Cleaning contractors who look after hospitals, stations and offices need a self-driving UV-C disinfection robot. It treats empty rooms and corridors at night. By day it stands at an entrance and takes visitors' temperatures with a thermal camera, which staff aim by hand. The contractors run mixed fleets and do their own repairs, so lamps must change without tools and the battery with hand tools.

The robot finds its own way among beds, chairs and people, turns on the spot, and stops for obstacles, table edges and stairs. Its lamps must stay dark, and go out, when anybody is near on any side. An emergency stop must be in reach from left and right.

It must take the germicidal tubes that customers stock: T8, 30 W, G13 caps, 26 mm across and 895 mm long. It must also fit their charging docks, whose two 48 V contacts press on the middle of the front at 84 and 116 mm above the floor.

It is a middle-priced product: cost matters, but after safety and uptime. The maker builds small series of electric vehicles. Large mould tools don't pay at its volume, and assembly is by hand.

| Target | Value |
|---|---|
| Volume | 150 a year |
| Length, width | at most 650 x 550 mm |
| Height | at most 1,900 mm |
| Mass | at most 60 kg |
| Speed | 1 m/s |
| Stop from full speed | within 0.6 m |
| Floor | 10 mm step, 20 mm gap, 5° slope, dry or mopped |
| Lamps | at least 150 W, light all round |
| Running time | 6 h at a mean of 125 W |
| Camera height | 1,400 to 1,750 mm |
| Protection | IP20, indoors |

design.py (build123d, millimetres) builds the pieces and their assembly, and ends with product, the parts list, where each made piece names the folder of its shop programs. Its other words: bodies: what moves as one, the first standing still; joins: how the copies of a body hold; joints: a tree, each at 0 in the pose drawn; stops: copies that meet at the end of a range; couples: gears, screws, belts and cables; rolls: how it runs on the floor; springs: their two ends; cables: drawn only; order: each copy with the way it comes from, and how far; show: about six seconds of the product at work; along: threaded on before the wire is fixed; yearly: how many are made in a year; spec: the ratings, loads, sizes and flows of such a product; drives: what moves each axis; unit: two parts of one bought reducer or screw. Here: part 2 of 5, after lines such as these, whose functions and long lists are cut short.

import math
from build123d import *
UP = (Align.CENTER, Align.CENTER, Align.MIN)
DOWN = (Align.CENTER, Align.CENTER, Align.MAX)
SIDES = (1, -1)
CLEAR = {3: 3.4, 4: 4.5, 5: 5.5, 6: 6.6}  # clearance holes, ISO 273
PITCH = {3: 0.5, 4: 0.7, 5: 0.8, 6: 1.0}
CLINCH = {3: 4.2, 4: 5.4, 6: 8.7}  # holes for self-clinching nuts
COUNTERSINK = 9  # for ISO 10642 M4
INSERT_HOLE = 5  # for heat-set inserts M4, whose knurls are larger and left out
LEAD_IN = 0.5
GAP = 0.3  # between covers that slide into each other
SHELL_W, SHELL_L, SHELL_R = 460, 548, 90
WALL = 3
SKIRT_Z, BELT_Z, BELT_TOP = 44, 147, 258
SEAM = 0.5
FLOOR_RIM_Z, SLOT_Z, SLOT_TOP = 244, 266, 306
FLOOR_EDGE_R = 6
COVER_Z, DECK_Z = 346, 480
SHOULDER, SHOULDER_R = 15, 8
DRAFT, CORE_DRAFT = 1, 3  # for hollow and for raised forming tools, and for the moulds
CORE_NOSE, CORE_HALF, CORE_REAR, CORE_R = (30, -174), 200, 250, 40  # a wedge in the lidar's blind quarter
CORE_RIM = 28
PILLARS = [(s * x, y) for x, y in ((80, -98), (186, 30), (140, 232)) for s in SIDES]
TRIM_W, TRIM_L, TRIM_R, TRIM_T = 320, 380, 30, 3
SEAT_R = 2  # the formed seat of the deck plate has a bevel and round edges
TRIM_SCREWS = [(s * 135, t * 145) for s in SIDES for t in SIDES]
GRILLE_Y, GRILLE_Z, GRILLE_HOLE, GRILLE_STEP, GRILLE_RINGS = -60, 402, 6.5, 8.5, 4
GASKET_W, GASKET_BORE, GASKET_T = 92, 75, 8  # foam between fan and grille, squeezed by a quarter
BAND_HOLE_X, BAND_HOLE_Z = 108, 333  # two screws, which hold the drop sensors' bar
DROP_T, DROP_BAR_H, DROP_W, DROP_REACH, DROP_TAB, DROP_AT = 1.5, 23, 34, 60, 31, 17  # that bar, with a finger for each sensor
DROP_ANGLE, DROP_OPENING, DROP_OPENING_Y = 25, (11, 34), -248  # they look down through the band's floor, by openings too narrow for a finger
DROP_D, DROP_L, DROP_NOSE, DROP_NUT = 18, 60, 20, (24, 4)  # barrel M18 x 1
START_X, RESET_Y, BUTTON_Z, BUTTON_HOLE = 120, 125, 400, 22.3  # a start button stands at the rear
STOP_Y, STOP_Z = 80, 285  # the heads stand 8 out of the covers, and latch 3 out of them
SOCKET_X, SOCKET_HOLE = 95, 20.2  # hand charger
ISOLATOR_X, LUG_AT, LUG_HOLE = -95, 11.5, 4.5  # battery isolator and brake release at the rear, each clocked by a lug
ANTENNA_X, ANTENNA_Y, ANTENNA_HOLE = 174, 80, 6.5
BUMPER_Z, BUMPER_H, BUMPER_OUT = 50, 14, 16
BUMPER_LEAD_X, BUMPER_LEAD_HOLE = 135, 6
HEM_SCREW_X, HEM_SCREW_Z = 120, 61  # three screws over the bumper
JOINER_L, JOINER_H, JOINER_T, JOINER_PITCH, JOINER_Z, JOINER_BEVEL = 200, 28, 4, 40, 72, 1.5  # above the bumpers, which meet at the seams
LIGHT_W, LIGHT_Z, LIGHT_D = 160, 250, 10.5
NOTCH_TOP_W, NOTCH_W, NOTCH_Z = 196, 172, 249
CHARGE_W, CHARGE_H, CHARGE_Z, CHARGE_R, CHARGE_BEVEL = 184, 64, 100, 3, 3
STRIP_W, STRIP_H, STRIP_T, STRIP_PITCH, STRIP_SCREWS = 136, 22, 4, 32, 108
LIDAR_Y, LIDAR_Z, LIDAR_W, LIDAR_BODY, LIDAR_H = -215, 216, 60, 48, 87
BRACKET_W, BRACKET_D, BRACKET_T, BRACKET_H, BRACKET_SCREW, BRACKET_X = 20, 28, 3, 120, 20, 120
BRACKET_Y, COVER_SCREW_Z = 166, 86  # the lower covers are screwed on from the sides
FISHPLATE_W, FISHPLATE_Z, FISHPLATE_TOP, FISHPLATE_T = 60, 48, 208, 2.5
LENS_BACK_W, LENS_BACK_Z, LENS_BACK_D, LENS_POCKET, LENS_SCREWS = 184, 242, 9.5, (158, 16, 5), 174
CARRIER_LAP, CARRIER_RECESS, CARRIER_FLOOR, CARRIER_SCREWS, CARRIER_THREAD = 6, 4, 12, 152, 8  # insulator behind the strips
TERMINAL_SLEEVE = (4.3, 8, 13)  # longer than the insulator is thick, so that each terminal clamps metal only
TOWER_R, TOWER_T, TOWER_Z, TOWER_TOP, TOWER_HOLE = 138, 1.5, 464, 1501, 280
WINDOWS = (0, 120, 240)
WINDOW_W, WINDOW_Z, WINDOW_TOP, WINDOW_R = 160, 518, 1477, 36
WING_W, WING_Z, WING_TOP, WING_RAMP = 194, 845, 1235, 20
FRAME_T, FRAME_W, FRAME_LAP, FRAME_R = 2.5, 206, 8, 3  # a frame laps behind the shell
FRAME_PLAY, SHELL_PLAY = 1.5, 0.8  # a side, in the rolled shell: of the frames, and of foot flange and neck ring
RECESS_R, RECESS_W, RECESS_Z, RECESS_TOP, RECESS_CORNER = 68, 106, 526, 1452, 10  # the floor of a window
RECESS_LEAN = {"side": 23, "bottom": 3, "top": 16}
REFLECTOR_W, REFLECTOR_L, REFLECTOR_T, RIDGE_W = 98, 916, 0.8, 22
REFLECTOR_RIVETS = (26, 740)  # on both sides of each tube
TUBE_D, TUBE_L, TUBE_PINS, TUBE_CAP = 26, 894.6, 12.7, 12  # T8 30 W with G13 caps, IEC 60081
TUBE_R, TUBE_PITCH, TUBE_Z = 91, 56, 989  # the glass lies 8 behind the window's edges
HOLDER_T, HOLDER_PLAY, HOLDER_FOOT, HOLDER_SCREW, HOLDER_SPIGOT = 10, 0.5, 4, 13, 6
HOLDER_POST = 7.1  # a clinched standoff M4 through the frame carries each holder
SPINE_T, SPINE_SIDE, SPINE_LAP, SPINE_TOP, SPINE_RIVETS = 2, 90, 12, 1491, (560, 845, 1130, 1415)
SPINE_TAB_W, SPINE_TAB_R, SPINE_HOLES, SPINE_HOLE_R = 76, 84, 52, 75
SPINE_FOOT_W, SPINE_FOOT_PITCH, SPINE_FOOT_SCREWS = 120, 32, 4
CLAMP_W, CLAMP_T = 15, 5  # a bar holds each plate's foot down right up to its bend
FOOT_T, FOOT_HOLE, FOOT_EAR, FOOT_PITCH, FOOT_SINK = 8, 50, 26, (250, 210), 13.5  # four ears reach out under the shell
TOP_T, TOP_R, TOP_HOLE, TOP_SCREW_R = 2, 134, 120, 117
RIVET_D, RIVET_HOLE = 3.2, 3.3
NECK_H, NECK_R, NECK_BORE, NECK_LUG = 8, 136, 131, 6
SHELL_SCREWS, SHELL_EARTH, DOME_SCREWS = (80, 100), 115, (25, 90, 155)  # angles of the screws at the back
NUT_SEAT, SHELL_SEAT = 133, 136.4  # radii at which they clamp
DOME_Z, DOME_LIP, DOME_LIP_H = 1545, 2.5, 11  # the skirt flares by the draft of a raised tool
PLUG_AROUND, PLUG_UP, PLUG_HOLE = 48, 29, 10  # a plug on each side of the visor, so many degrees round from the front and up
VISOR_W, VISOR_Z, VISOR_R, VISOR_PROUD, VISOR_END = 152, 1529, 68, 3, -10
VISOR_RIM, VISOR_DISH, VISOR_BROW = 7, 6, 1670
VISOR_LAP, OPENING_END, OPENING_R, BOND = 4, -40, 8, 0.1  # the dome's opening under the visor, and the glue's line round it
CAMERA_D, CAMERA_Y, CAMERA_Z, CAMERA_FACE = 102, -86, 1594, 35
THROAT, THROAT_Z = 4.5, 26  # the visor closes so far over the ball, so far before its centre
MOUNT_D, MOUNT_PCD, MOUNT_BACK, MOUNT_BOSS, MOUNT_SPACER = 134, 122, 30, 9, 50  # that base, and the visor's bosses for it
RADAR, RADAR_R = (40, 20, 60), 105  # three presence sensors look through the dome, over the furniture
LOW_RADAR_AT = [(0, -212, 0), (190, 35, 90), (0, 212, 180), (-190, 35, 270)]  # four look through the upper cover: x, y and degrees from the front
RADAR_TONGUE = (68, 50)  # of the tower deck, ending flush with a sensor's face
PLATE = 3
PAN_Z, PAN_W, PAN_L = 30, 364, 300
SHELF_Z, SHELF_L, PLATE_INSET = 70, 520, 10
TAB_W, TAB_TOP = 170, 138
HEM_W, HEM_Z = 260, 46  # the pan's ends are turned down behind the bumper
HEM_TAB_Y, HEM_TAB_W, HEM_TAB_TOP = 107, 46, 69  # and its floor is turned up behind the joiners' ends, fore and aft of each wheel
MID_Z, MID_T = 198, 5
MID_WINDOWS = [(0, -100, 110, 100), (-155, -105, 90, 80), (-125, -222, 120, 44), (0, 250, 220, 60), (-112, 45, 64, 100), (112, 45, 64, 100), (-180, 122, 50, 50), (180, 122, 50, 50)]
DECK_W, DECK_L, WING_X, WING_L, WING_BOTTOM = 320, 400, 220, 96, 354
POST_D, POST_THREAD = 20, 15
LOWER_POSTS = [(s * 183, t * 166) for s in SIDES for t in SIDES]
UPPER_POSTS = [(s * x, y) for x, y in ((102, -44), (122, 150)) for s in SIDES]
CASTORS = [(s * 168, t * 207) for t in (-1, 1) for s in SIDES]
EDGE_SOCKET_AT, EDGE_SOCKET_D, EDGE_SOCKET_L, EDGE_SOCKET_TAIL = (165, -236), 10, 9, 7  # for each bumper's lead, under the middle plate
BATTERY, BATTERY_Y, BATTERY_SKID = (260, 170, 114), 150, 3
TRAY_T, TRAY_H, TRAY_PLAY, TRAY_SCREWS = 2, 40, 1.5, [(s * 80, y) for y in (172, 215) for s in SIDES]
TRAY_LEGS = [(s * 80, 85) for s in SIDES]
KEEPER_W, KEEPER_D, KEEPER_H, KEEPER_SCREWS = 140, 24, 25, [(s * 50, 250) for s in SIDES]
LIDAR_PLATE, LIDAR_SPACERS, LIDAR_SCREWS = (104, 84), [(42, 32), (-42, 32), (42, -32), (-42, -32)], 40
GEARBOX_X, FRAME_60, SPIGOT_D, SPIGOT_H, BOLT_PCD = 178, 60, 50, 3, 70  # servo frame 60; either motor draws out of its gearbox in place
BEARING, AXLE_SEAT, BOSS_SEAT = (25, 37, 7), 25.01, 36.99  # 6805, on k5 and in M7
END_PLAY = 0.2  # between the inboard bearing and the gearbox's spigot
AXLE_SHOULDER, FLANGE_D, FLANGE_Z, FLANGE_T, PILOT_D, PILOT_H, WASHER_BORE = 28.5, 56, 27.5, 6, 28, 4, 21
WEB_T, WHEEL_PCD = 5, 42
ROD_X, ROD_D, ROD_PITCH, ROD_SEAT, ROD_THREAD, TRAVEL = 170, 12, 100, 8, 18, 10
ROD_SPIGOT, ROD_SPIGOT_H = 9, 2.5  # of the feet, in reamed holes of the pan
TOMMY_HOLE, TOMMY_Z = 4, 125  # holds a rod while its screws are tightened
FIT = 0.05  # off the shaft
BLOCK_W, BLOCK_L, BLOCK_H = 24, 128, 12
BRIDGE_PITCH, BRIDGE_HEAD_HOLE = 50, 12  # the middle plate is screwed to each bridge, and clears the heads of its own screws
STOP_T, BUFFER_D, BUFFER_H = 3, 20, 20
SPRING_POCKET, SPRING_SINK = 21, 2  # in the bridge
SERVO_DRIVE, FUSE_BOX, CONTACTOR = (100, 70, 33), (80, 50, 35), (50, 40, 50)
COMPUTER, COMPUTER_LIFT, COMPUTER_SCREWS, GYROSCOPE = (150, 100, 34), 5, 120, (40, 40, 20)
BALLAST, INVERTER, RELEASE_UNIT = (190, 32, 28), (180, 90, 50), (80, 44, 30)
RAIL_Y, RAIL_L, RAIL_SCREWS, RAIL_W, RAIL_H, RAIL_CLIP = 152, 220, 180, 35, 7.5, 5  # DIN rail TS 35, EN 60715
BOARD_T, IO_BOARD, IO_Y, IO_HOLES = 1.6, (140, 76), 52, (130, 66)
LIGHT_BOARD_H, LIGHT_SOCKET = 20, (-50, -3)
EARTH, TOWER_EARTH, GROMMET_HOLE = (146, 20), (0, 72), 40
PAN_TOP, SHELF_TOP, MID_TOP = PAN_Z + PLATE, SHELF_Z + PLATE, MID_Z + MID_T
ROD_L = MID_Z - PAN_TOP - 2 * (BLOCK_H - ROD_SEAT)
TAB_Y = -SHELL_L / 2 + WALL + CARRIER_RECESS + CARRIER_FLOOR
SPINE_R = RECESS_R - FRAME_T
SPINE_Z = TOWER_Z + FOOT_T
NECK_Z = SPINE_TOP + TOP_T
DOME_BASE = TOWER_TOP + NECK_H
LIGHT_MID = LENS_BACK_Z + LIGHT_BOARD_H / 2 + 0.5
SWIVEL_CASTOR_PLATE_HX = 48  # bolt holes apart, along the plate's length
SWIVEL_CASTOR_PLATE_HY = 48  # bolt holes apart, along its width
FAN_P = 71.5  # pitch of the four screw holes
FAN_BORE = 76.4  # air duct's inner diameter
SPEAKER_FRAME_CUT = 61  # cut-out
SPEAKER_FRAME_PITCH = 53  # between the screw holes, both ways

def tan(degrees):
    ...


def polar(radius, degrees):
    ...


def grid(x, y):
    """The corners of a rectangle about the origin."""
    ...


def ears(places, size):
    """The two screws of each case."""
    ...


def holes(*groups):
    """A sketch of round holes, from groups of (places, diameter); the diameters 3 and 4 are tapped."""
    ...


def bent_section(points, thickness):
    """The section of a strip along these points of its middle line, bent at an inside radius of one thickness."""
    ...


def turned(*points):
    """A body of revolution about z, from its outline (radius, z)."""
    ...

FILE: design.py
def tapped_hole(size, depth):
    """A blind hole that goes down from the origin: the thread, and the tap drill three pitches further."""
    core, end = (size - PITCH[size]) / 2, -depth - 3 * PITCH[size]
    return turned((0, 0), (0, end - core * tan(31)), (core, end), (core, -depth), (size / 2, -depth), (size / 2, 0))


# ---------------------------------------------------------------- Covers of the base


def plan(inset=0.0):
    """The base's outline, so far inside its shell."""
    with BuildSketch(mode=Mode.PRIVATE) as outline:
        RectangleRounded(SHELL_W - 2 * inset, SHELL_L - 2 * inset, SHELL_R - inset)
    return outline.sketch


def core_plan(inset=0.0):
    """The wedge that joins the base's two storeys across the lidar slot."""
    nose_x, nose_y = CORE_NOSE
    half = [(nose_x, nose_y), (CORE_HALF, nose_y + CORE_HALF - nose_x), (CORE_HALF, CORE_REAR)]
    with BuildSketch(mode=Mode.PRIVATE) as outline:
        Polygon(*half, *[(-x, y) for x, y in reversed(half)], align=None)
        if inset:
            offset(amount=-inset, kind=Kind.INTERSECTION)
        fillet(outline.vertices(), max(CORE_R - inset, 10))
    return outline.sketch


def level(shape, z):
    """The edges that lie at that height."""
    return shape.edges().filter_by(lambda e: abs(e.bounding_box().min.Z - z) < 0.01 and abs(e.bounding_box().max.Z - z) < 0.01)


def cover_form(inset, past=0):
    """The upper cover as a solid, so far inside its skin."""
    top = DECK_Z - inset
    with BuildPart(mode=Mode.PRIVATE) as body:
        extrude(Pos(0, 0, COVER_Z - past) * plan(inset - past * tan(DRAFT)), top - COVER_Z + past, taper=DRAFT)
        chamfer(level(body, top), SHOULDER - inset * (2 - math.sqrt(2)))
        fillet(body.edges().filter_by(lambda e: e.bounding_box().size.Z < 0.01 and e.center().Z > COVER_Z + 1), SHOULDER_R - inset)
        grow = 1 + inset * tan(22.5)
        with BuildSketch(Plane.XY.offset(top - TRIM_T)):  # seat of the deck plate
            RectangleRounded(TRIM_W + 2 * grow, TRIM_L + 2 * grow, TRIM_R + grow)
        extrude(amount=TRIM_T, taper=-45, mode=Mode.SUBTRACT)
        fillet(level(body, top - TRIM_T), SEAT_R + inset)
        fillet(body.faces().sort_by(Axis.Z)[-1].inner_wires()[0].edges(), SEAT_R + WALL - inset)
    return body.part


def cover_wall(side, along, z):
    """A plane on the upper cover's wall, facing out; side: 0 right, 90 rear, 180 left."""
    half = (SHELL_L if side == 90 else SHELL_W) / 2 - (z - COVER_Z) * tan(DRAFT)
    return Plane(Rot(0, 0, side) * Pos(half, along, z) * Rot(0, 90 - DRAFT, 0))


def core_wall(side, along):
    """A plane on the core's wall, facing out."""
    half = (CORE_REAR if side == 90 else CORE_HALF) - (STOP_Z - SLOT_Z) * tan(CORE_DRAFT)
    return Plane(Rot(0, 0, side) * Pos(half, along, STOP_Z) * Rot(0, 90 - CORE_DRAFT, 0))


GRILLES = [cover_wall(0, GRILLE_Y, GRILLE_Z), cover_wall(180, -GRILLE_Y, GRILLE_Z)]
GRILLE = [(0, 0), *[polar(ring * GRILLE_STEP, k * 60 / ring) for ring in range(1, GRILLE_RINGS + 1) for k in range(6 * ring)]]
BUTTONS = [cover_wall(90, -START_X, BUTTON_Z), cover_wall(180, -RESET_Y, BUTTON_Z)]
STOPS = [core_wall(0, STOP_Y), core_wall(180, -STOP_Y)]
SOCKET = core_wall(90, -SOCKET_X)
ISOLATOR, RELEASE = SWITCHES = [core_wall(90, -ISOLATOR_X), core_wall(90, 0)]
ANTENNAS = [(s * ANTENNA_X, ANTENNA_Y) for s in SIDES]
DROP_BAR = Pos(0, (COVER_Z - SEAM - BAND_HOLE_Z) * tan(DRAFT) + WALL - SHELL_L / 2, BAND_HOLE_Z) * Rot(DRAFT, 0, 0)  # on the inside of the band's front
BAND_HOLES = [Plane(DROP_BAR * Pos(s * BAND_HOLE_X, -WALL) * Rot(90, 0, 0)) for s in SIDES]
DROP_SEATS = [Pos(s * BAND_HOLE_X, DROP_REACH, DROP_BAR_H / 2) * Rot(90 + DROP_ANGLE, 0, 0) * Pos(0, -DROP_AT) for s in SIDES]


def make_upper_cover():
    with BuildPart() as cover:
        add(cover_form(0))
        add(cover_form(WALL, past=1), mode=Mode.SUBTRACT)
        with BuildSketch(Plane.XY.offset(DECK_Z)):
            Circle(TOWER_HOLE / 2)
            with Locations(*TRIM_SCREWS):
                Circle(CLEAR[5] / 2)
            with Locations(*ANTENNAS):
                Circle(ANTENNA_HOLE / 2)
        extrude(amount=-3 * WALL, mode=Mode.SUBTRACT)
        with BuildSketch(*GRILLES):  # fan and loudspeaker
            with Locations(*GRILLE):
                Circle(GRILLE_HOLE / 2)
        extrude(amount=2 * WALL, both=True, mode=Mode.SUBTRACT)
        with BuildSketch(*BUTTONS):
            Circle(BUTTON_HOLE / 2)
        extrude(amount=2 * WALL, both=True, mode=Mode.SUBTRACT)
    return cover.part


def band_form(inset, past=0):
    """The black band as a solid, so far inside its skin."""
    top = COVER_Z - SEAM + past
    with BuildPart(mode=Mode.PRIVATE) as body:
        extrude(Pos(0, 0, top) * plan(inset - past * tan(DRAFT)), SLOT_TOP + inset - top, taper=DRAFT)
        fillet(level(body, SLOT_TOP + inset), FLOOR_EDGE_R - inset)
    return body.part


def core_openings():
    with BuildSketch(mode=Mode.PRIVATE) as openings:
        add(core_plan(CORE_RIM))
        with Locations(*PILLARS):
            Circle(CLEAR[4] / 2)
    return openings.sketch


def drop_openings():
    with BuildSketch(mode=Mode.PRIVATE) as openings:
        with Locations(*[(s * BAND_HOLE_X, DROP_OPENING_Y) for s in SIDES]):
            RectangleRounded(*DROP_OPENING, 5)
    return openings.sketch


def make_black_band():
    with BuildPart() as band:
        add(band_form(0))
        add(band_form(WALL, past=1), mode=Mode.SUBTRACT)
        extrude(Pos(0, 0, SLOT_TOP) * core_openings(), WALL, mode=Mode.SUBTRACT)
        extrude(Pos(0, 0, SLOT_TOP) * drop_openings(), WALL, mode=Mode.SUBTRACT)
        with BuildSketch(*BAND_HOLES):
            Circle(CLEAR[3] / 2)
        extrude(amount=2 * WALL, both=True, mode=Mode.SUBTRACT)
    return band.part


def make_drop_bar():
    """Its face lies on y = 0; two fingers reach back, and bend down square to the sensors' beams."""
    mid, half = DROP_T / 2, DROP_BAR_H / 2
    knee = Vector(DROP_REACH, half)
    finger = Plane.YZ * bent_section([(mid, -half), (mid, half), knee, knee + polar(DROP_TAB, DROP_ANGLE - 90)], DROP_T)
    with BuildPart() as bar:
        with Locations((0, 0, -half)):
            Box(2 * BAND_HOLE_X, DROP_T, DROP_BAR_H - 3 * DROP_T, align=(Align.CENTER, Align.MIN, Align.MIN))
        for s in SIDES:
            extrude(Pos(s * BAND_HOLE_X, 0) * finger, DROP_W / 2, both=True)
        with BuildSketch(Plane.XZ):
            with GridLocations(2 * BAND_HOLE_X, 0, 2, 1):
                Circle(CLINCH[3] / 2)
        extrude(amount=-DROP_T, mode=Mode.SUBTRACT)
        with Locations(*DROP_SEATS):
            Cylinder((DROP_D + GAP) / 2, 2 * DROP_T, mode=Mode.SUBTRACT)
    return bar.part


def floor_form(inset, past=0):
    """The slot's floor with its core as a solid, so far inside its skin."""
    top, rise = SLOT_Z - inset, SLOT_TOP - SLOT_Z
    with BuildPart(mode=Mode.PRIVATE) as body:
        extrude(Pos(0, 0, FLOOR_RIM_Z - past) * plan(WALL + GAP + inset - past * tan(CORE_DRAFT)), top - FLOOR_RIM_Z + past, taper=CORE_DRAFT)
        fillet(level(body, top), FLOOR_EDGE_R - inset)
        extrude(Pos(0, 0, top) * core_plan(inset * (1 - tan(CORE_DRAFT))), rise, taper=CORE_DRAFT)
        fillet(level(body, top + rise), FLOOR_EDGE_R - inset)
        fillet(body.faces().filter_by(Plane.XY).filter_by_position(Axis.Z, top - 0.1, top + 0.1)[0].inner_wires()[0].edges(), WALL + inset)
    return body.part


def floor_openings():
    """For the lidar and the light bar."""
    with BuildSketch(mode=Mode.PRIVATE) as openings:
        with Locations((0, LIDAR_Y)):
            RectangleRounded(LIDAR_W + 4, LIDAR_W + 4, 6)
        with Locations((0, -SHELL_L / 2)):
            RectangleRounded(LIGHT_W + 2, 2 * (LIGHT_D + 2), 4.5)
    return openings.sketch


def make_slot_floor():
    with BuildPart() as floor:
        add(floor_form(0))
        add(floor_form(WALL, past=1), mode=Mode.SUBTRACT)
        extrude(Pos(0, 0, SLOT_TOP) * core_openings(), -WALL, mode=Mode.SUBTRACT)
        extrude(Pos(0, 0, SLOT_Z) * floor_openings(), FLOOR_RIM_Z - SLOT_Z, mode=Mode.SUBTRACT)
        with BuildSketch(*STOPS):
            Circle(BUTTON_HOLE / 2)
        extrude(amount=2 * WALL, both=True, mode=Mode.SUBTRACT)
        with BuildSketch(*SWITCHES):
            Circle(BUTTON_HOLE / 2)
            with Locations((0, LUG_AT)):
                Circle(LUG_HOLE / 2)
        extrude(amount=2 * WALL, both=True, mode=Mode.SUBTRACT)
        with BuildSketch(SOCKET):
            Circle(SOCKET_HOLE / 2)
        extrude(amount=2 * WALL, both=True, mode=Mode.SUBTRACT)
    return floor.part


def half_ring(z0, z1):
    """A strip bent round the front half of the base."""
    with BuildPart(mode=Mode.PRIVATE) as strip:
        with BuildSketch(Plane.XY.offset(z0)):
            add(plan())
            add(plan(WALL), mode=Mode.SUBTRACT)
            split(bisect_by=Plane.XZ.offset(SEAM / 2))
        extrude(amount=z1 - z0)
    return strip.part


FRONT = Plane.XZ.offset(SHELL_L / 2)  # the front face, seen from outside
HEM_HOLES = [(k * HEM_SCREW_X, HEM_SCREW_Z) for k in (-1, 0, 1)]


def make_rear_skirt():
    with BuildPart() as skirt:
        add(half_ring(SKIRT_Z, BELT_Z))
        with BuildSketch(Plane.YZ):
            with Locations((-JOINER_PITCH / 2, JOINER_Z)):
                Circle(CLEAR[4] / 2)
            with Locations((-BRACKET_Y, COVER_SCREW_Z)):
                Circle(CLEAR[5] / 2)
        extrude(amount=SHELL_W, both=True, mode=Mode.SUBTRACT)
        with BuildSketch(FRONT):
            with Locations((BUMPER_LEAD_X, BUMPER_Z)):
                Circle(BUMPER_LEAD_HOLE / 2)
            with Locations(*HEM_HOLES):
                Circle(CLEAR[3] / 2)
        extrude(amount=-WALL, mode=Mode.SUBTRACT)
    return skirt.part


def make_front_skirt():
    with BuildPart() as skirt:
        add(make_rear_skirt())
        with BuildSketch(FRONT):
            with Locations((0, CHARGE_Z)):
                RectangleRounded(CHARGE_W, CHARGE_H, CHARGE_R)
        extrude(amount=-WALL, mode=Mode.SUBTRACT)
    return skirt.part


def make_rear_panel():
    with BuildPart() as panel:
        add(half_ring(BELT_Z, BELT_TOP))
    return panel.part


def make_front_panel():
    with BuildPart() as panel:
        add(half_ring(BELT_Z, BELT_TOP))
        with BuildSketch(FRONT):  # notch for the light bar
            Polygon((-NOTCH_W / 2, NOTCH_Z), (NOTCH_W / 2, NOTCH_Z), (NOTCH_TOP_W / 2, BELT_TOP), (-NOTCH_TOP_W / 2, BELT_TOP), align=None)
        extrude(amount=-WALL, mode=Mode.SUBTRACT)
    return panel.part


def make_bumper():
    x, y, end = SHELL_W / 2, SHELL_L / 2, -GAP
    with BuildPart() as bumper:
        with BuildLine() as path:
            FilletPolyline((x, end, BUMPER_Z), (x, -y, BUMPER_Z), (-x, -y, BUMPER_Z), (-x, end, BUMPER_Z), radius=SHELL_R)
        with BuildSketch(Plane((x, end, BUMPER_Z), (1, 0, 0), (0, -1, 0))) as section:
            Rectangle(BUMPER_OUT, BUMPER_H, align=(Align.MIN, Align.CENTER))
            fillet(section.vertices().group_by(Axis.X)[-1], BUMPER_H / 2 - 1)
            with Locations((BUMPER_OUT / 2, 0)):
                Circle(BUMPER_OUT / 4, mode=Mode.SUBTRACT)  # switching chamber
        sweep(path=path.line)
    return bumper.part


def make_joiner():
    with BuildPart() as joiner:
        with BuildSketch():
            RectangleRounded(JOINER_L, JOINER_H, 5)
        extrude(amount=JOINER_T)
        chamfer(level(joiner, JOINER_T), JOINER_BEVEL)
        with GridLocations(JOINER_PITCH, 0, 2, 1):
            Hole(CLEAR[4] / 2)
    return joiner.part


def make_fishplate():
    """Held by the joiner below and by a lug of the middle plate above, it keeps the covers' seam off the wheel."""
    with BuildPart() as plate:
        with BuildSketch():
            with Locations((0, (FISHPLATE_Z + FISHPLATE_TOP) / 2 - JOINER_Z)):
                RectangleRounded(FISHPLATE_W, FISHPLATE_TOP - FISHPLATE_Z, 5)
            with GridLocations(JOINER_PITCH, 0, 2, 1):
                Circle(4 / 2, mode=Mode.SUBTRACT)  # M4
        extrude(amount=FISHPLATE_T)
    return plate.part


BRACKET_FACE = Pos(0, 0, COVER_SCREW_Z - SHELF_TOP) * Rot(90, 0, 0)


def make_cover_bracket():
    """At the ends it is bonded across a skirt and its white panel, and rests on the pan. At the sides it is screwed to the pan, and takes a cover's screw."""
    mid = BRACKET_T / 2
    with BuildPart() as bracket:
        extrude(Plane.YZ * bent_section([(BRACKET_D, mid), (mid, mid), (mid, BRACKET_H)], BRACKET_T), BRACKET_W / 2, both=True)
        with Locations((0, BRACKET_SCREW, BRACKET_T)):
            Hole(CLINCH[4] / 2)
        with Locations(BRACKET_FACE):
            Hole(5 / 2)  # M5
    return bracket.part


def make_cover_strap():
    """Bonded across a skirt and its white panel, behind the cover's screw. Its foot runs along the hem, between the joiner's end and a tab of the pan."""
    x, toe = BRACKET_W / 2, BRACKET_Y - HEM_TAB_Y + HEM_TAB_W / 2
    sole, instep, top = [z - COVER_SCREW_Z for z in (HEM_Z, HEM_TAB_TOP, SHELF_TOP + BRACKET_H)]
    with BuildPart() as strap:
        with BuildSketch() as outline:
            Polygon((-x, sole), (toe, sole), (toe, instep), (x, instep), (x, top), (-x, top), align=None)
            fillet(outline.vertices(), 3)
            Circle(CLEAR[5] / 2, mode=Mode.SUBTRACT)
        extrude(amount=WALL)
    return strap.part


def make_fan_gasket():
    with BuildPart() as gasket:
        with BuildSketch():
            RectangleRounded(GASKET_W, GASKET_W, 6)
            add(holes(([(0, 0)], GASKET_BORE), (grid(FAN_P, FAN_P), BUTTON_HEADS[4] + 1)), mode=Mode.SUBTRACT)
        extrude(amount=GASKET_T)
    return gasket.part


def make_deck_plate():
    with BuildPart() as plate:
        with BuildSketch():
            RectangleRounded(TRIM_W, TRIM_L, TRIM_R)
            Circle(TOWER_R + 1, mode=Mode.SUBTRACT)
        extrude(amount=TRIM_T)
        with Locations(*[(x, y, TRIM_T) for x, y in TRIM_SCREWS]):
            CounterSinkHole(CLEAR[4] / 2, COUNTERSINK / 2, counter_sink_angle=90)
    return plate.part


def make_light_lens():
    """Lies with its back, which carries the board, on z = 0."""
    with BuildPart() as lens:
        with BuildSketch():
            with Locations((0, (SLOT_Z - WALL + LENS_BACK_Z) / 2 - LIGHT_MID)):
                RectangleRounded(LENS_BACK_W, SLOT_Z - WALL - LENS_BACK_Z, 2)
        extrude(amount=LENS_BACK_D)
        with BuildSketch(Plane.XY.offset(LENS_BACK_D)):
            with Locations((0, (SLOT_Z - 1 + LIGHT_Z) / 2 - LIGHT_MID)):
                RectangleRounded(LIGHT_W, SLOT_Z - 1 - LIGHT_Z, 2)
        extrude(amount=LIGHT_D)
        with BuildSketch():
            RectangleRounded(*LENS_POCKET[:2], 3.5)
        extrude(amount=LENS_POCKET[2], mode=Mode.SUBTRACT)
        with GridLocations(LENS_SCREWS, 0, 2, 1):
            Hole(3 / 2)  # M3
    return lens.part


def make_light_board():
    with BuildPart() as board:
        with BuildSketch():
            RectangleRounded(LENS_BACK_W, LIGHT_BOARD_H, 2)
            with GridLocations(LENS_SCREWS, 0, 2, 1):
                Circle(3.2 / 2, mode=Mode.SUBTRACT)
        extrude(amount=BOARD_T)
    return board.part


STRIPS = [(0, s * STRIP_PITCH / 2) for s in SIDES]
SLEEVE_HOLE = TERMINAL_SLEEVE[1] + 0.5


def make_charging_carrier():
    """Lies with its back on z = 0. Its lower lap reaches down behind the bumper."""
    top, low = CARRIER_FLOOR + CARRIER_RECESS, HEM_Z - CHARGE_Z
    with BuildPart() as carrier:
        with BuildSketch():
            with Locations((0, low)):
                RectangleRounded(CHARGE_W + 2 * CARRIER_LAP, CHARGE_H / 2 + CARRIER_LAP - low, CARRIER_LAP, align=(Align.CENTER, Align.MIN))
        extrude(amount=top)
        with BuildSketch(Plane.XY.offset(CARRIER_FLOOR)):
            RectangleRounded(CHARGE_W - 2 * CHARGE_BEVEL, CHARGE_H - 2 * CHARGE_BEVEL, CHARGE_R + 0.5)
        extrude(amount=CARRIER_RECESS, mode=Mode.SUBTRACT)
        chamfer(carrier.faces().sort_by(Axis.Z)[-1].inner_wires()[0].edges(), CHARGE_BEVEL)
        with Locations((0, HEM_SCREW_Z - CHARGE_Z, top)):
            add(tapped_hole(3, CARRIER_THREAD), mode=Mode.SUBTRACT)
        with Locations(*STRIPS):
            Hole(SLEEVE_HOLE / 2)  # terminal
            with GridLocations(STRIP_SCREWS, 0, 2, 1):
                Hole(4 / 2)  # M4
        with Locations(*[Pos(s * CARRIER_SCREWS / 2, 0) * Rot(180, 0, 0) for s in SIDES]):
            add(tapped_hole(3, CARRIER_THREAD), mode=Mode.SUBTRACT)
    return carrier.part


def make_charging_strip():
    with BuildPart() as strip:
        with BuildSketch():
            RectangleRounded(STRIP_W, STRIP_H, 2)
        extrude(amount=STRIP_T)
        with Locations((0, 0, STRIP_T)):
            with GridLocations(STRIP_SCREWS / 2, 0, 3, 1):
                CounterSinkHole(CLEAR[4] / 2, COUNTERSINK / 2, counter_sink_angle=90)
    return strip.part


# ---------------------------------------------------------------- Tower

PILLAR_ANGLES = [turn + 90 for turn in WINDOWS]  # midway between the windows
FOOT_BOLTS = grid(*FOOT_PITCH)
SPINE_TABS = [Rot(0, 0, turn) * Pos(s * SPINE_HOLES / 2, -SPINE_HOLE_R) for turn in WINDOWS for s in SIDES]
CLAMPS = [Rot(0, 0, turn) * Pos(0, -SPINE_HOLE_R) for turn in WINDOWS]
CLAMP_HOLES = GridLocations(SPINE_FOOT_PITCH, 0, SPINE_FOOT_SCREWS, 1).locations
SPINE_SCREWS = [clamp * hole for clamp in CLAMPS for hole in CLAMP_HOLES]
NECK_SCREWS = [polar(TOP_SCREW_R, turn - 90) for turn in WINDOWS]
RADARS = [Rot(0, 0, angle - 90) * Pos(0, RADAR_R, NECK_Z) for angle in PILLAR_ANGLES]  # rear, front left, front right
TOP_SCREWS = [*NECK_SCREWS, TOWER_EARTH, *ears(RADARS, RADAR)]
# On a window's floor, across and up from the middle of the tubes
HOLDER_Z = TUBE_L / 2 + HOLDER_PLAY
HOLDER_SCREWS = grid(TUBE_PITCH, 2 * (HOLDER_Z - HOLDER_SCREW))
HOLDER_LEADS = grid(TUBE_PITCH, 2 * HOLDER_Z + HOLDER_T - 2)
LAMP_RIVETS = [(s * TUBE_PITCH / 2 + x, y) for s in SIDES for x, y in grid(*REFLECTOR_RIVETS)]


def radial(angle, radius, z, draft=0):
    """A plane on the tower's side, facing out."""
    return Plane(Rot(0, 0, angle) * Pos(radius, 0, z) * Rot(0, 90 - draft, 0))


def window_floor(radius):
    return Plane((0, -radius, TUBE_Z), (1, 0, 0), (0, -1, 0))


def lamp_holes(screw, rivet=RIVET_HOLE, spigot=HOLDER_SPIGOT + 0.5):
    with BuildSketch(mode=Mode.PRIVATE) as holes:
        for places, size in ((HOLDER_SCREWS, screw), (HOLDER_LEADS, spigot), (LAMP_RIVETS, rivet)):
            with Locations(*places):
                Circle(size / 2)
    return holes.sketch


def frame_holes():
    """Wide enough for the plastic to grow as the lamps warm it."""
    return lamp_holes(math.ceil(HOLDER_POST) + 1, CLEAR[5], HOLDER_SPIGOT + 2)


def window_outline():
    """A window with its wings, as seen from in front."""
    x, wing = WINDOW_W / 2, WING_W / 2
    half = [(x, WINDOW_Z), (x, WING_Z - WING_RAMP), (wing, WING_Z), (wing, WING_TOP), (x, WING_TOP + WING_RAMP), (x, WINDOW_TOP)]
    with BuildSketch(mode=Mode.PRIVATE) as outline:
        Polygon(*half, *[(-u, z) for u, z in reversed(half)], align=None)
        ends = outline.vertices().group_by(Axis.Y)
        fillet(ends[0] + ends[-1], WINDOW_R)
    return outline.sketch

SHELL_SCREW_PLANES = [radial(angle, TOWER_R, (NECK_Z + TOWER_TOP) / 2) for angle in SHELL_SCREWS]
SHELL_EARTH_PLANE = radial(SHELL_EARTH, TOWER_R, (NECK_Z + TOWER_TOP) / 2)
DOME_SCREW_Z = DOME_BASE + DOME_LIP_H / 2
DOME_SCREW_PLANES = [radial(angle, TOWER_R + DOME_LIP - DOME_LIP_H / 2 * tan(CORE_DRAFT), DOME_SCREW_Z, CORE_DRAFT) for angle in DOME_SCREWS]
DOME_SEATS = [plane.offset(-WALL - 0.1) for plane in DOME_SCREW_PLANES]


def foot_ears(play=0.0):
    with BuildSketch(mode=Mode.PRIVATE) as crossed:
        for bolt in FOOT_BOLTS[:2]:
            SlotCenterPoint((0, 0), bolt, FOOT_EAR + 2 * play)
    return crossed.sketch


def make_tower_shell():
    """Rolled from one sheet, welded and dressed above and below a rear window. Notches for the foot's ears turn its windows to the frames."""
    with BuildPart(mode=Mode.PRIVATE) as drum:
        with Locations(Location((0, 0, TOWER_Z), (0, 0, 90))):
            Cylinder(TOWER_R, TOWER_TOP - TOWER_Z, align=UP)
        for turn in WINDOWS:
            extrude(Rot(0, 0, turn) * (Plane.XZ.offset(RECESS_R) * window_outline()), TOWER_R, dir=(*polar(1, turn - 90), 0), mode=Mode.SUBTRACT)
        extrude(Pos(0, 0, TOWER_Z) * foot_ears(SHELL_PLAY), FOOT_T + SHELL_PLAY, mode=Mode.SUBTRACT)
    with BuildPart() as shell:
        thicken(drum.faces().filter_by(GeomType.CYLINDER).sort_by(SortBy.AREA)[-1], -TOWER_T)
        with Locations(*SHELL_SCREW_PLANES, SHELL_EARTH_PLANE):
            Cylinder(CLEAR[3] / 2, 4 * TOWER_T, mode=Mode.SUBTRACT)
    return shell.part


def frame_form(inset, past=0):
    """A window frame as a solid, so far behind its face: the tower's drum with the recess sunk in it."""
    depth, floor = TOWER_R - RECESS_R + 10, RECESS_R - inset
    out = {wall: (inset * tan(45 - lean / 2), inset * tan(45 - lean / 2) + depth * tan(lean)) for wall, lean in RECESS_LEAN.items()}
    with BuildPart(mode=Mode.PRIVATE) as recess:
        for k in (0, 1):
            low, high = RECESS_Z - out["bottom"][k], RECESS_TOP + out["top"][k]
            with BuildSketch(Plane.XZ.offset(floor + k * depth)):
                with Locations((0, (low + high) / 2)):
                    Rectangle(RECESS_W + 2 * out["side"][k], high - low)
        loft(ruled=True)
        fillet(recess.edges().filter_by(lambda e: e.bounding_box().size.Y > 1), RECESS_CORNER + inset)
        fillet(recess.faces().sort_by(Axis.Y)[-1].edges(), FRAME_R + inset)
    with BuildPart(mode=Mode.PRIVATE) as body:
        with Locations(Location((0, 0, WINDOW_Z - FRAME_LAP - past), (0, 0, 90))):
            Cylinder(TOWER_R - TOWER_T - FRAME_PLAY - inset, WINDOW_TOP - WINDOW_Z + 2 * (FRAME_LAP + past), align=UP)
        add(recess.part, mode=Mode.SUBTRACT)
        fillet(body.faces().sort_by(SortBy.AREA)[-1].inner_wires()[0].edges(), FRAME_R + FRAME_T - inset)
    return body.part


def make_window_frame():
    with BuildPart() as frame:
        add(frame_form(0))
        add(frame_form(FRAME_T, past=1), mode=Mode.SUBTRACT)
        with Locations((0, -TOWER_R, TOWER_Z)):
            Box(FRAME_W, 2 * TOWER_R, TOWER_TOP - TOWER_Z, align=UP, mode=Mode.INTERSECT)
        extrude(window_floor(RECESS_R) * frame_holes(), FRAME_T + 1, both=True, mode=Mode.SUBTRACT)
    return frame.part


def make_reflector():
    """Lies flat on z = 0, with the ridge that parts the two tubes along y."""
    mid, x, ridge = REFLECTOR_T / 2, REFLECTOR_W / 2, RIDGE_W / 2
    with BuildPart() as reflector:
        extrude(Plane.XZ * bent_section([(-x, mid), (-ridge, mid), (0, mid + ridge), (ridge, mid), (x, mid)], REFLECTOR_T), REFLECTOR_L / 2, both=True)
        with BuildSketch():
            RectangleRounded(REFLECTOR_W, REFLECTOR_L, RECESS_CORNER - 4)
        extrude(amount=RIDGE_W, mode=Mode.INTERSECT)
        extrude(lamp_holes(CLEAR[4]), 2 * REFLECTOR_T, both=True, mode=Mode.SUBTRACT)
    return reflector.part


def spine_side(side, z, inset=0.0):
    """A plane on the lap at one side of the front spine plate, facing out."""
    return radial(side * 60 - 90, SPINE_SIDE - inset, z)


def make_spine_plate():
    """Three lap into a tube: each one's right flange lies on the next one's left flange."""
    face = SPINE_R - SPINE_T / 2
    line = []
    for side, distance in ((-1, SPINE_SIDE - 1.5 * SPINE_T), (1, SPINE_SIDE - SPINE_T / 2)):
        corner = (distance - face / 2) / math.sin(math.radians(60))
        tip = Vector(*polar(distance, -30)) + Vector(*polar(SPINE_LAP, 60))
        line += [(side * tip.X, tip.Y), (side * corner, -face)][::-side]
    low, high, clear = SPINE_Z + SPINE_T / 2, SPINE_TOP - SPINE_T / 2, 2 * SPINE_T + 1
    with BuildPart() as plate:
        extrude(Pos(0, 0, SPINE_Z + clear) * bent_section(line, SPINE_T), SPINE_TOP - SPINE_Z - 2 * clear, dir=(0, 0, 1))
        for z, width in ((low, SPINE_FOOT_W), (high, SPINE_TAB_W)):
            extrude(Plane.YZ * bent_section([(-SPINE_TAB_R, z), (-face, z), (-face, TUBE_Z)], SPINE_T), width / 2, both=True)
        extrude(window_floor(SPINE_R) * lamp_holes(HOLDER_POST), 2 * SPINE_T, both=True, mode=Mode.SUBTRACT)
        with Locations(*[spine_side(s, z) for s in SIDES for z in SPINE_RIVETS]):
            Cylinder(RIVET_HOLE / 2, 6 * SPINE_T, mode=Mode.SUBTRACT)
        for z, places, size in ((low, SPINE_SCREWS[:SPINE_FOOT_SCREWS], CLEAR[4]), (high, SPINE_TABS[:2], RIVET_HOLE)):
            with Locations(*[Pos(0, 0, z) * place for place in places]):
                Cylinder(size / 2, 2 * SPINE_T, mode=Mode.SUBTRACT)
    return plate.part


def make_spine_clamp():
    with BuildPart() as clamp:
        with BuildSketch():
            RectangleRounded(SPINE_FOOT_W, CLAMP_W, 2)
            with Locations(*CLAMP_HOLES):
                Circle(CLEAR[4] / 2, mode=Mode.SUBTRACT)
        extrude(amount=CLAMP_T)
    return clamp.part


def make_foot_flange():
    """Two post screws' heads find its place on the deck; its own screws stand outside the tower."""
    with BuildPart() as flange:
        with BuildSketch():
            Circle(TOWER_R - TOWER_T - SHELL_PLAY)  # centres the shell
            add(foot_ears())
            Circle(FOOT_HOLE / 2, mode=Mode.SUBTRACT)
            for places, size in ((SPINE_SCREWS, 4), (UPPER_POSTS[:2], 12)):  # the spine's feet take M4
                with Locations(*places):
                    Circle(size / 2, mode=Mode.SUBTRACT)
        extrude(amount=FOOT_T)
        with Locations(*[(x, y, FOOT_T) for x, y in FOOT_BOLTS]):
            CounterSinkHole(CLEAR[6] / 2, FOOT_SINK / 2, counter_sink_angle=90)
    return flange.part


def make_top_plate():
    with BuildPart() as plate:
        with BuildSketch():
            Circle(TOP_R)
            add(holes(([(0, 0)], TOP_HOLE), (SPINE_TABS, RIVET_HOLE), (TOP_SCREWS, CLINCH[4])), mode=Mode.SUBTRACT)
        extrude(amount=TOP_T)
    return plate.part


# ---------------------------------------------------------------- Head


def dome_side(inset, past=0):
    """The dome's skirt from its edge up to the ball, so far inside its skin: a lip, a step and a short draft."""
    step, edge = DOME_BASE + DOME_LIP_H - inset * tan(13), TOWER_R + DOME_LIP - inset
    slope = tan(CORE_DRAFT)
    return [(edge + past * slope, DOME_BASE - past), (edge - (step - DOME_BASE) * slope, step), (TOWER_R - inset + (DOME_Z - step - 2) * slope, step + 2), (TOWER_R - inset, DOME_Z)]


def make_neck_ring():
    """Centres and clamps the shell, and centres the dome by its lip."""
    spigot, lip, top = TOWER_R - TOWER_T - SHELL_PLAY, TOWER_TOP + TOWER_T, DOME_BASE + DOME_LIP_H + 1
    with BuildPart() as ring:
        add(turned((NECK_BORE, NECK_Z), (spigot - 1, NECK_Z), (spigot, NECK_Z + 1), (spigot, TOWER_TOP), (TOWER_R, TOWER_TOP), (TOWER_R, lip), (NECK_R, lip + 1),
                   (NECK_R, top - 2.5), (NECK_R - 2, top), (NECK_BORE, top)))
        with BuildSketch(Plane.XY.offset(NECK_Z)):  # lugs on the top plate
            with PolarLocations(TOP_SCREW_R + 4, len(WINDOWS), WINDOWS[0] - 90):
                RectangleRounded(24, 16, 3)
            with Locations(*NECK_SCREWS):
                Circle(CLEAR[4] / 2, mode=Mode.SUBTRACT)
        extrude(amount=NECK_LUG)
        with BuildSketch(*[radial(angle, NECK_BORE + 1, DOME_SCREW_Z) for angle in DOME_SCREWS]):
            Circle(5.5)
        extrude(amount=-5)
        with BuildSketch(*DOME_SEATS):
            Circle(4)
        extrude(amount=-2)
        with BuildSketch(*[plane.offset(SHELL_SEAT - TOWER_R) for plane in SHELL_SCREW_PLANES]):
            Circle(3)
        extrude(amount=-2)
        with Locations(SHELL_EARTH_PLANE):
            Box(TOWER_TOP - NECK_Z, 12, 20, mode=Mode.SUBTRACT)  # room for the shell's earth stud
        with Locations(*DOME_SCREW_PLANES):
            Cylinder(INSERT_HOLE / 2, 40, mode=Mode.SUBTRACT)
        with Locations(*SHELL_SCREW_PLANES):
            Cylinder(CLEAR[3] / 2, 24, mode=Mode.SUBTRACT)
            with Locations((0, 0, NUT_SEAT - TOWER_R)):
                Box(9, 5.8, 4, align=DOWN, mode=Mode.SUBTRACT)  # keeps the nut from turning
    return ring.part


def dome_form(inset, past=0):
    """The dome as a solid, so far inside its skin."""
    radius, side = TOWER_R - inset, dome_side(inset, past)
    with BuildPart(mode=Mode.PRIVATE) as body:
        with BuildSketch(Plane.YZ):
            with BuildLine():
                Polyline((0, DOME_Z + radius), (0, DOME_BASE - past), *side)
                RadiusArc((radius, DOME_Z), (0, DOME_Z + radius), -radius)
            make_face()
        revolve(axis=Axis.Z)
    return body.part


def visor_prism(grow=0.0, top=DOME_Z + 2 * TOWER_R, taper=0):
    """The visor's outline drawn forward: round below, and running up over the crown. It has its true size at the front."""
    long = TOWER_R + 10
    grow += (TOWER_R + VISOR_END) * tan(taper)
    with BuildPart(mode=Mode.PRIVATE) as prism:
        with BuildSketch(Plane.XZ.offset(-VISOR_END)) as outline:
            with Locations((0, VISOR_Z - grow)):
                Rectangle(VISOR_W + 2 * grow, top - VISOR_Z + grow, align=(Align.CENTER, Align.MIN))
            fillet(outline.vertices().group_by(Axis.Y)[0], VISOR_R + grow)
            fillet(outline.vertices().group_by(Axis.Y)[-1], VISOR_R - 10)
        extrude(amount=long, taper=taper)
    return prism.part


PLUGS = [Pos(0, 0, DOME_Z) * Rot(0, 0, s * PLUG_AROUND) * Rot(90 - PLUG_UP, 0, 0) * Pos(0, 0, math.sqrt(TOWER_R ** 2 - PLUG_HOLE ** 2 / 4)) for s in SIDES]


def make_dome():
    with BuildPart(mode=Mode.PRIVATE) as opening:
        with BuildSketch(Plane.XY.offset(DOME_BASE)):
            with Locations((0, OPENING_END)):
                RectangleRounded(VISOR_W - 2 * VISOR_LAP + 0.1, TOWER_R, OPENING_R, align=(Align.CENTER, Align.MAX))
        extrude(amount=2 * TOWER_R)
        add(visor_prism(-VISOR_LAP), mode=Mode.INTERSECT)
    with BuildPart() as dome:
        add(dome_form(0))
        add(dome_form(WALL, past=1), mode=Mode.SUBTRACT)
        add(opening.part, mode=Mode.SUBTRACT)
        with Locations(*DOME_SCREW_PLANES):
            Cylinder(CLEAR[4] / 2, 20, mode=Mode.SUBTRACT)
        with Locations(*PLUGS):
            Cylinder(PLUG_HOLE / 2, 20, mode=Mode.SUBTRACT)
    return dome.part


CAMERA = Pos(0, CAMERA_Y, CAMERA_Z)
SIGHT = Rot(90, 0, 0)  # z along the camera's line of sight
MOUNT_SCREWS = [polar(MOUNT_PCD / 2, 90 + 120 * k) for k in range(3)]
MOUNT_HOLES = [CAMERA * SIGHT * Pos(*place, -MOUNT_BACK) * Rot(180, 0, 0) for place in MOUNT_SCREWS]
MOUNT_BOSSES = [MOUNT_HOLES[0], *[hole * Pos(0, 0, -MOUNT_SPACER) for hole in MOUNT_HOLES[1:]]]  # the lower two reach the base by spacers


def funnel(grow=0.0, behind=()):
    """Opens from the camera's ball to the front."""
    r = CAMERA_D / 2 + grow
    return CAMERA * SIGHT * Rot(0, 0, -90) * turned(*(behind or [(0, THROAT_Z)]), (r - THROAT, THROAT_Z), (r + 6.5, 70), (0, 70))


def ball_room():
    """Behind the funnel's throat, clear of the camera's socket."""
    socket = CAMERA_D / 2 + WALL + GAP
    return funnel(behind=[(0, -5), (socket + 0.3, -5), (socket, 4), (socket - 1.5, 15)])


def visor_scoop():
    """The face lies sunk inside a rim and under a brow."""
    with BuildPart(mode=Mode.PRIVATE) as scoop:
        add(visor_prism(-VISOR_RIM, VISOR_BROW, -2 * DRAFT))
        add(dome_form(VISOR_DISH - VISOR_PROUD), mode=Mode.SUBTRACT)
    return scoop.part


def in_order(edges):
    """From the bottom up, so that their rounds always meet the same way."""
    return sorted(edges, key=lambda e: [round(v, 2) for v in e @ 0.5][::-1])


def under_skin(shape, inset):
    """The corners that lie so far inside the dome's skin."""
    return in_order(shape.edges().filter_by(lambda e: all(abs(abs(e @ t - Vector(0, 0, DOME_Z)) - TOWER_R + inset) < 0.8 for t in (0, 0.5, 1))) - level(shape, DOME_Z))


def make_visor():
    """Lies on the dome; its dished face and the bosses for the camera's base go through the opening. All of it draws along the line of sight."""
    dish = VISOR_DISH - VISOR_PROUD
    with BuildPart(mode=Mode.PRIVATE) as plug:
        add(dome_form(-1))
        add(dome_form(dish + WALL, past=1), mode=Mode.SUBTRACT)
        add(visor_prism(2 - VISOR_RIM, VISOR_BROW + 2, -2 * DRAFT), mode=Mode.INTERSECT)
        fillet(under_skin(plug, dish + WALL), WALL / 4)
    with BuildPart(mode=Mode.PRIVATE) as bosses:
        with Locations(*MOUNT_BOSSES):
            Cone(MOUNT_BOSS / 2 + MOUNT_BACK * tan(DRAFT), MOUNT_BOSS / 2, MOUNT_BACK, align=DOWN)
        add(dome_form(dish + 1), mode=Mode.INTERSECT)
    with BuildPart(mode=Mode.PRIVATE) as pins:  # for the inserts, cored down to the wall
        mouth = (INSERT_HOLE + 0.1) / 2
        with Locations(*MOUNT_BOSSES):
            Cone(mouth - MOUNT_BACK * tan(DRAFT / 2), mouth, MOUNT_BACK, align=DOWN)
        add(dome_form(dish + 0.7 * WALL), mode=Mode.INTERSECT)
    with BuildPart() as visor:
        add(dome_form(-VISOR_PROUD))
        add(dome_form(-BOND, past=1), mode=Mode.SUBTRACT)
        add(visor_prism(taper=DRAFT), mode=Mode.INTERSECT)
        for piece in (plug, bosses):
            add(piece.part)
            fillet(in_order(visor.edges(Select.NEW)), WALL / 4)
        add(visor_scoop(), mode=Mode.SUBTRACT)
        fillet(under_skin(visor, dish), WALL / 4)
        add(funnel(WALL) & dome_form(dish + 1))
        add(ball_room(), mode=Mode.SUBTRACT)
        add(pins.part, mode=Mode.SUBTRACT)
    return visor.part


# ---------------------------------------------------------------- Chassis

HALVES = [Rot(0, 0, 0), Rot(0, 0, 180)]  # front and rear covers; right and left drives
RODS = [half * Pos(ROD_X, s * ROD_PITCH / 2) for half in HALVES for s in SIDES]
END_BRACKETS = [half * Pos(s * BRACKET_X, WALL - SHELL_L / 2, SHELF_TOP) for half in HALVES for s in SIDES]
SIDE_BRACKETS = [half * Pos(s * (SHELL_W / 2 - 2 * WALL), -BRACKET_Y, SHELF_TOP) * Rot(0, 0, s * 90) for half in HALVES for s in SIDES]
BRACKET_HOLES = [bracket * Pos(0, BRACKET_SCREW) for bracket in SIDE_BRACKETS]
CASTOR_SCREWS = [(x + u, y + v) for x, y in CASTORS for u, v in grid(SWIVEL_CASTOR_PLATE_HX, SWIVEL_CASTOR_PLATE_HY)]
LIDAR_POSTS = [(x, LIDAR_Y + y) for x, y in LIDAR_SPACERS]
IO_POSTS = [(x, IO_Y + y) for x, y in grid(*IO_HOLES)]
RAIL_HOLES = [(s * RAIL_SCREWS / 2, RAIL_Y) for s in SIDES]
BRIDGE_HOLES = [half * Pos(ROD_X, s * BRIDGE_PITCH / 2) for half in HALVES for s in SIDES]
EDGE_SOCKETS = [half * Pos(*EDGE_SOCKET_AT, MID_TOP) * Rot(180, 0, 0) for half in HALVES]

# Where the bought cases stand
SERVO_DRIVES = [Pos(s * 95, -100, PAN_TOP) for s in SIDES]
FUSE_BOXES = [Pos(-80, -200, SHELF_TOP)]  # right behind the front cover
CONTACTORS = [Pos(*place) * Rot(0, 0, 90) for place in ((0, -100, PAN_TOP), (110, -200, SHELF_TOP), (60, -200, SHELF_TOP))]  # drives, lamps, charging
COMPUTERS = [Pos(150, -140, MID_TOP) * Rot(0, 0, 90)]
GYROSCOPES = [Pos(0, -15, MID_TOP)]
RELEASE_UNITS = [Pos(-122, -172, MID_TOP)]
BALLASTS = [Pos(0, y, TOWER_Z - PLATE) * Rot(180, 0, 0) for y in (-108, -144, -180)]
INVERTERS = [Pos(0, 150, TOWER_Z - PLATE) * Rot(180, 0, 0)]
LOW_RADARS = [Pos(x, y, TOWER_Z - PLATE) * Rot(0, 0, turn) * Rot(180, 0, 0) for x, y, turn in LOW_RADAR_AT]  # front, right, rear, left
FAN = Pos(WING_X - PLATE, GRILLE_Y, GRILLE_Z) * Rot(0, -90, 0) * Rot(0, 0, 180)
SPEAKER = Pos(-WING_X, GRILLE_Y, GRILLE_Z) * Rot(0, -90, 0) * Rot(0, 0, 180)
LOWER_CASES = ears(SERVO_DRIVES, SERVO_DRIVE) + ears(FUSE_BOXES, FUSE_BOX) + ears(CONTACTORS, CONTACTOR)
MIDDLE_CASES = ears(GYROSCOPES, GYROSCOPE) + ears(RELEASE_UNITS, RELEASE_UNIT)
UPPER_CASES = ears(BALLASTS, BALLAST) + ears(INVERTERS, INVERTER)
LOW_RADAR_EARS = ears(LOW_RADARS, RADAR)
COMPUTER_FEET = [place * Pos(s * COMPUTER_SCREWS / 2, 0) for place in COMPUTERS for s in SIDES]


def make_base_pan():
    """Low between the wheels, and stepped up over the castors at both ends. Flanges and tabs back the covers' hem."""
    low, high, riser, tab = PAN_Z + PLATE / 2, SHELF_Z + PLATE / 2, (PAN_L - PLATE) / 2, TAB_Y + PLATE / 2
    shelf, front = PAN_L / 2 + 2 * PLATE, TAB_Y + 2 * PLATE + 2
    end, side = SHELL_L / 2 - WALL - PLATE / 2, SHELL_W / 2 - 2 * WALL - GAP - PLATE / 2
    with BuildPart() as pan:
        extrude(Plane.YZ * bent_section([(-shelf, high), (-riser, high), (-riser, low), (riser, low), (riser, high), (shelf, high)], PLATE), PAN_W / 2, both=True)
        with BuildSketch(Plane.XY.offset(SHELF_Z)):
            add(plan(PLATE_INSET))
            Rectangle(SHELL_W, SHELF_L, mode=Mode.INTERSECT)
            Rectangle(SHELL_W, 2 * shelf, mode=Mode.SUBTRACT)
        extrude(amount=PLATE)
        for s in SIDES:
            extrude(Plane.YZ * bent_section([(s * SHELF_L / 2, high), (s * end, high), (s * end, HEM_Z)], PLATE), HEM_W / 2, both=True)
            extrude(Plane.XZ.offset(s * HEM_TAB_Y) * bent_section([(-side, HEM_TAB_TOP), (-side, low), (side, low), (side, HEM_TAB_TOP)], PLATE), HEM_TAB_W / 2, both=True)
        with BuildSketch():  # room for the charging carrier
            with Locations((0, -SHELL_L / 2)):
                RectangleRounded(CHARGE_W + 4 * CARRIER_LAP, SHELL_L + 2 * front, PLATE)
        extrude(amount=SHELF_TOP, mode=Mode.SUBTRACT)
        for half in HALVES:
            extrude(half * (FRONT * holes((HEM_HOLES, 3))), -WALL - PLATE, mode=Mode.SUBTRACT)
        extrude(Plane.YZ * bent_section([(front, high), (tab, high), (tab, TAB_TOP)], PLATE), TAB_W / 2, both=True)
        extrude(holes((CASTOR_SCREWS, CLINCH[6]), (LOWER_POSTS, CLEAR[6]), (RODS, ROD_SPIGOT), (BRACKET_HOLES, CLEAR[4]),
                      (LOWER_CASES + TRAY_LEGS + TRAY_SCREWS + KEEPER_SCREWS, CLINCH[4])), SHELF_TOP, mode=Mode.SUBTRACT)
        with BuildSketch(Plane.XZ.offset(-TAB_Y)):
            with Locations((0, CHARGE_Z)):
                with GridLocations(CARRIER_SCREWS, 0, 2, 1):
                    Circle(CLEAR[3] / 2)
        extrude(amount=-PLATE, mode=Mode.SUBTRACT)
        with Locations((0, TAB_Y, SHELF_Z)):  # clear of the live terminals, and right through the bend
            Box(20, 6 * PLATE, CHARGE_Z + STRIP_PITCH / 2 + 10 - SHELF_Z, align=UP, mode=Mode.SUBTRACT)
    return pan.part


def make_middle_plate():
    with BuildPart() as plate:
        with BuildSketch():
            add(plan(PLATE_INSET))
            RectangleRounded(SHELL_W - 2 * (WALL + FISHPLATE_T + GAP), FISHPLATE_W, 4)  # a lug behind each fishplate
            for x, y, wide, long in MID_WINDOWS:
                with Locations((x, y)):
                    RectangleRounded(wide, long, 12, mode=Mode.SUBTRACT)
            add(holes((LOWER_POSTS + UPPER_POSTS + BRIDGE_HOLES, CLEAR[6]), (RODS, BRIDGE_HEAD_HOLE), (EDGE_SOCKETS, EDGE_SOCKET_D + GAP), (COMPUTER_FEET, CLEAR[4]), (IO_POSTS, 3),
                      (PILLARS + LIDAR_POSTS + RAIL_HOLES + MIDDLE_CASES, 4)), mode=Mode.SUBTRACT)
        extrude(amount=MID_T)
    return plate.part


def make_tower_deck():
    """Carries the tower, and under it the lamp supply; its wings hold the fan and the loudspeaker, and its tongues the low presence sensors."""
    x, z = WING_X - PLATE / 2, TOWER_Z - PLATE / 2
    with BuildPart() as deck:
        with BuildSketch(Plane.XY.offset(TOWER_Z - PLATE)):
            RectangleRounded(DECK_W, DECK_L, 20)
            with Locations(*[Pos(x, y) * Rot(0, 0, turn) * Pos(0, -RADAR[1] / 2) for x, y, turn in LOW_RADAR_AT]):
                RectangleRounded(*RADAR_TONGUE, 5, align=(Align.CENTER, Align.MIN))
        extrude(amount=PLATE)
        extrude(Plane.XZ.offset(-GRILLE_Y) * bent_section([(-x, WING_BOTTOM), (-x, z), (x, z), (x, WING_BOTTOM)], PLATE), WING_L / 2, both=True)
        extrude(Pos(0, 0, TOWER_Z) * holes(([(0, 0)], GROMMET_HOLE), (UPPER_POSTS, CLEAR[6]), (FOOT_BOLTS, CLINCH[6]), ([(s * 95, 55) for s in SIDES], 80),
                                           ([EARTH] + TRIM_SCREWS + UPPER_CASES + LOW_RADAR_EARS, CLINCH[4])), -PLATE, mode=Mode.SUBTRACT)
        for place, opening, pitch, screw in ((FAN, FAN_BORE, FAN_P, CLEAR[4]), (SPEAKER, SPEAKER_FRAME_CUT, SPEAKER_FRAME_PITCH, 3)):
            extrude(place * holes(([(0, 0)], opening), (grid(pitch, pitch), screw)), PLATE + 1, both=True, mode=Mode.SUBTRACT)
    return deck.part


def tapped_bar(diameter, length, depth=POST_THREAD):
    """A round bar with an M6 hole in each end."""
    with BuildPart() as bar:
        Cylinder(diameter / 2, length, align=UP)
        chamfer(bar.edges().filter_by(GeomType.CIRCLE), LEAD_IN)
        with Locations(Pos(0, 0, length), Rot(180, 0, 0)):
            add(tapped_hole(6, depth), mode=Mode.SUBTRACT)
    return bar.part


def make_lower_post():
    return tapped_bar(POST_D, MID_Z - SHELF_TOP)


def make_upper_post():
    return tapped_bar(POST_D, TOWER_Z - PLATE - MID_TOP)


def make_battery_tray():
    """Open at the back, where the battery slides in."""
    mid = TRAY_T / 2
    x, y = BATTERY[0] / 2 + TRAY_PLAY + mid, BATTERY[1] / 2 + mid
    flat_x, flat_y = x - 2.5 * TRAY_T, y - 2.5 * TRAY_T
    with BuildPart() as tray:
        extrude(Plane.XZ * bent_section([(-x, TRAY_H), (-x, mid), (x, mid), (x, TRAY_H)], TRAY_T), flat_y, both=True)
        extrude(Plane.YZ * bent_section([(-y, TRAY_H / 2), (-y, mid), (flat_y, mid)], TRAY_T), flat_x, both=True)
        with BuildSketch():
            add(holes(([(u, v - BATTERY_Y) for u, v in TRAY_SCREWS + TRAY_LEGS], CLEAR[4])))
            with Locations((0, -10)):
                RectangleRounded(130, 110, 12)
        extrude(amount=TRAY_T, mode=Mode.SUBTRACT)
    return tray.part


def make_battery_keeper():
    """Pushed against the battery's back, and screwed down through its slots."""
    mid = TRAY_T / 2
    with BuildPart() as keeper:
        extrude(Plane.YZ * bent_section([(KEEPER_D, mid), (mid, mid), (mid, KEEPER_H)], TRAY_T), KEEPER_W / 2, both=True)
        with BuildSketch():
            with Locations(*[(x, y - BATTERY_Y - BATTERY[1] / 2) for x, y in KEEPER_SCREWS]):
                SlotOverall(CLEAR[4] + 4, CLEAR[4], rotation=90)
        extrude(amount=TRAY_T, mode=Mode.SUBTRACT)
    return keeper.part


def make_lidar_plate():
    with BuildPart() as plate:
        with BuildSketch():
            RectangleRounded(*LIDAR_PLATE, 8)
            add(holes((LIDAR_SPACERS, CLEAR[4]), (grid(LIDAR_SCREWS, LIDAR_SCREWS), CLEAR[3])), mode=Mode.SUBTRACT)
        extrude(amount=PLATE)
    return plate.part


def make_io_board():
    with BuildPart() as board:
        with BuildSketch():
            RectangleRounded(*IO_BOARD, 3)
            add(holes((grid(*IO_HOLES), 3.2)), mode=Mode.SUBTRACT)
        extrude(amount=BOARD_T)
    return board.part


# ---------------------------------------------------------------- Sprung drive

MOTOR_BOLTS = [polar(BOLT_PCD / 2, 45 + 90 * k) for k in range(4)]
WHEEL_BOLTS = [polar(WHEEL_PCD / 2, 45 + 90 * k) for k in range(4)]
WEB_Z = FLANGE_Z + FLANGE_T
INBOARD_Z, SPACER_BORE = SPIGOT_H + END_PLAY, BEARING[0] + 0.2


def make_guide_rod():
    with BuildPart() as rod:
        add(tapped_bar(ROD_D - FIT, ROD_L, ROD_THREAD))
        with Locations(Pos(0, 0, TOMMY_Z) * Rot(0, 90, 0)):
            Hole(TOMMY_HOLE / 2)
    return rod.part


def make_rod_foot():
    floor, seat, outside, spigot = BLOCK_H - ROD_SEAT, ROD_D / 2, BLOCK_W / 2, (ROD_SPIGOT - FIT) / 2
    with BuildPart() as foot:
        add(turned((CLEAR[6] / 2, -ROD_SPIGOT_H), (spigot - LEAD_IN, -ROD_SPIGOT_H), (spigot, LEAD_IN - ROD_SPIGOT_H), (spigot, 0), (outside, 0), (outside, BLOCK_H - LEAD_IN),
                   (outside - LEAD_IN, BLOCK_H), (seat + LEAD_IN, BLOCK_H), (seat, BLOCK_H - LEAD_IN), (seat, floor), (CLEAR[6] / 2, floor)))
    return foot.part


def make_rod_bridge():
    """Ties the rods' upper ends, and takes the springs and the buffer; drawn with its seats up. With the wheel hanging, its own two screws reach the rods
    while the springs are still free, and draw it down."""
    with BuildPart() as bridge:
        with BuildSketch():
            RectangleRounded(BLOCK_L, BLOCK_W, 4)
        extrude(amount=BLOCK_H)
        with Locations(*[(s * ROD_PITCH / 2, 0, BLOCK_H) for s in SIDES]):
            CounterBoreHole(CLEAR[6] / 2, ROD_D / 2, ROD_SEAT)
            Cylinder(SPRING_POCKET / 2, SPRING_SINK, align=DOWN, mode=Mode.SUBTRACT)
        chamfer(level(bridge, BLOCK_H - SPRING_SINK).filter_by(GeomType.CIRCLE).filter_by(lambda e: abs(e.radius - ROD_D / 2) < 0.01), LEAD_IN)
        with GridLocations(BRIDGE_PITCH / 2, 0, 3, 1):
            Hole(6 / 2)  # M6, for the buffer and the middle plate
    return bridge.part


def make_stop_washer():
    with BuildPart() as washer:
        with BuildSketch():
            Circle(BLOCK_W / 2)
            Circle(ROD_D / 2 + 0.1, mode=Mode.SUBTRACT)
        extrude(amount=STOP_T)
    return washer.part
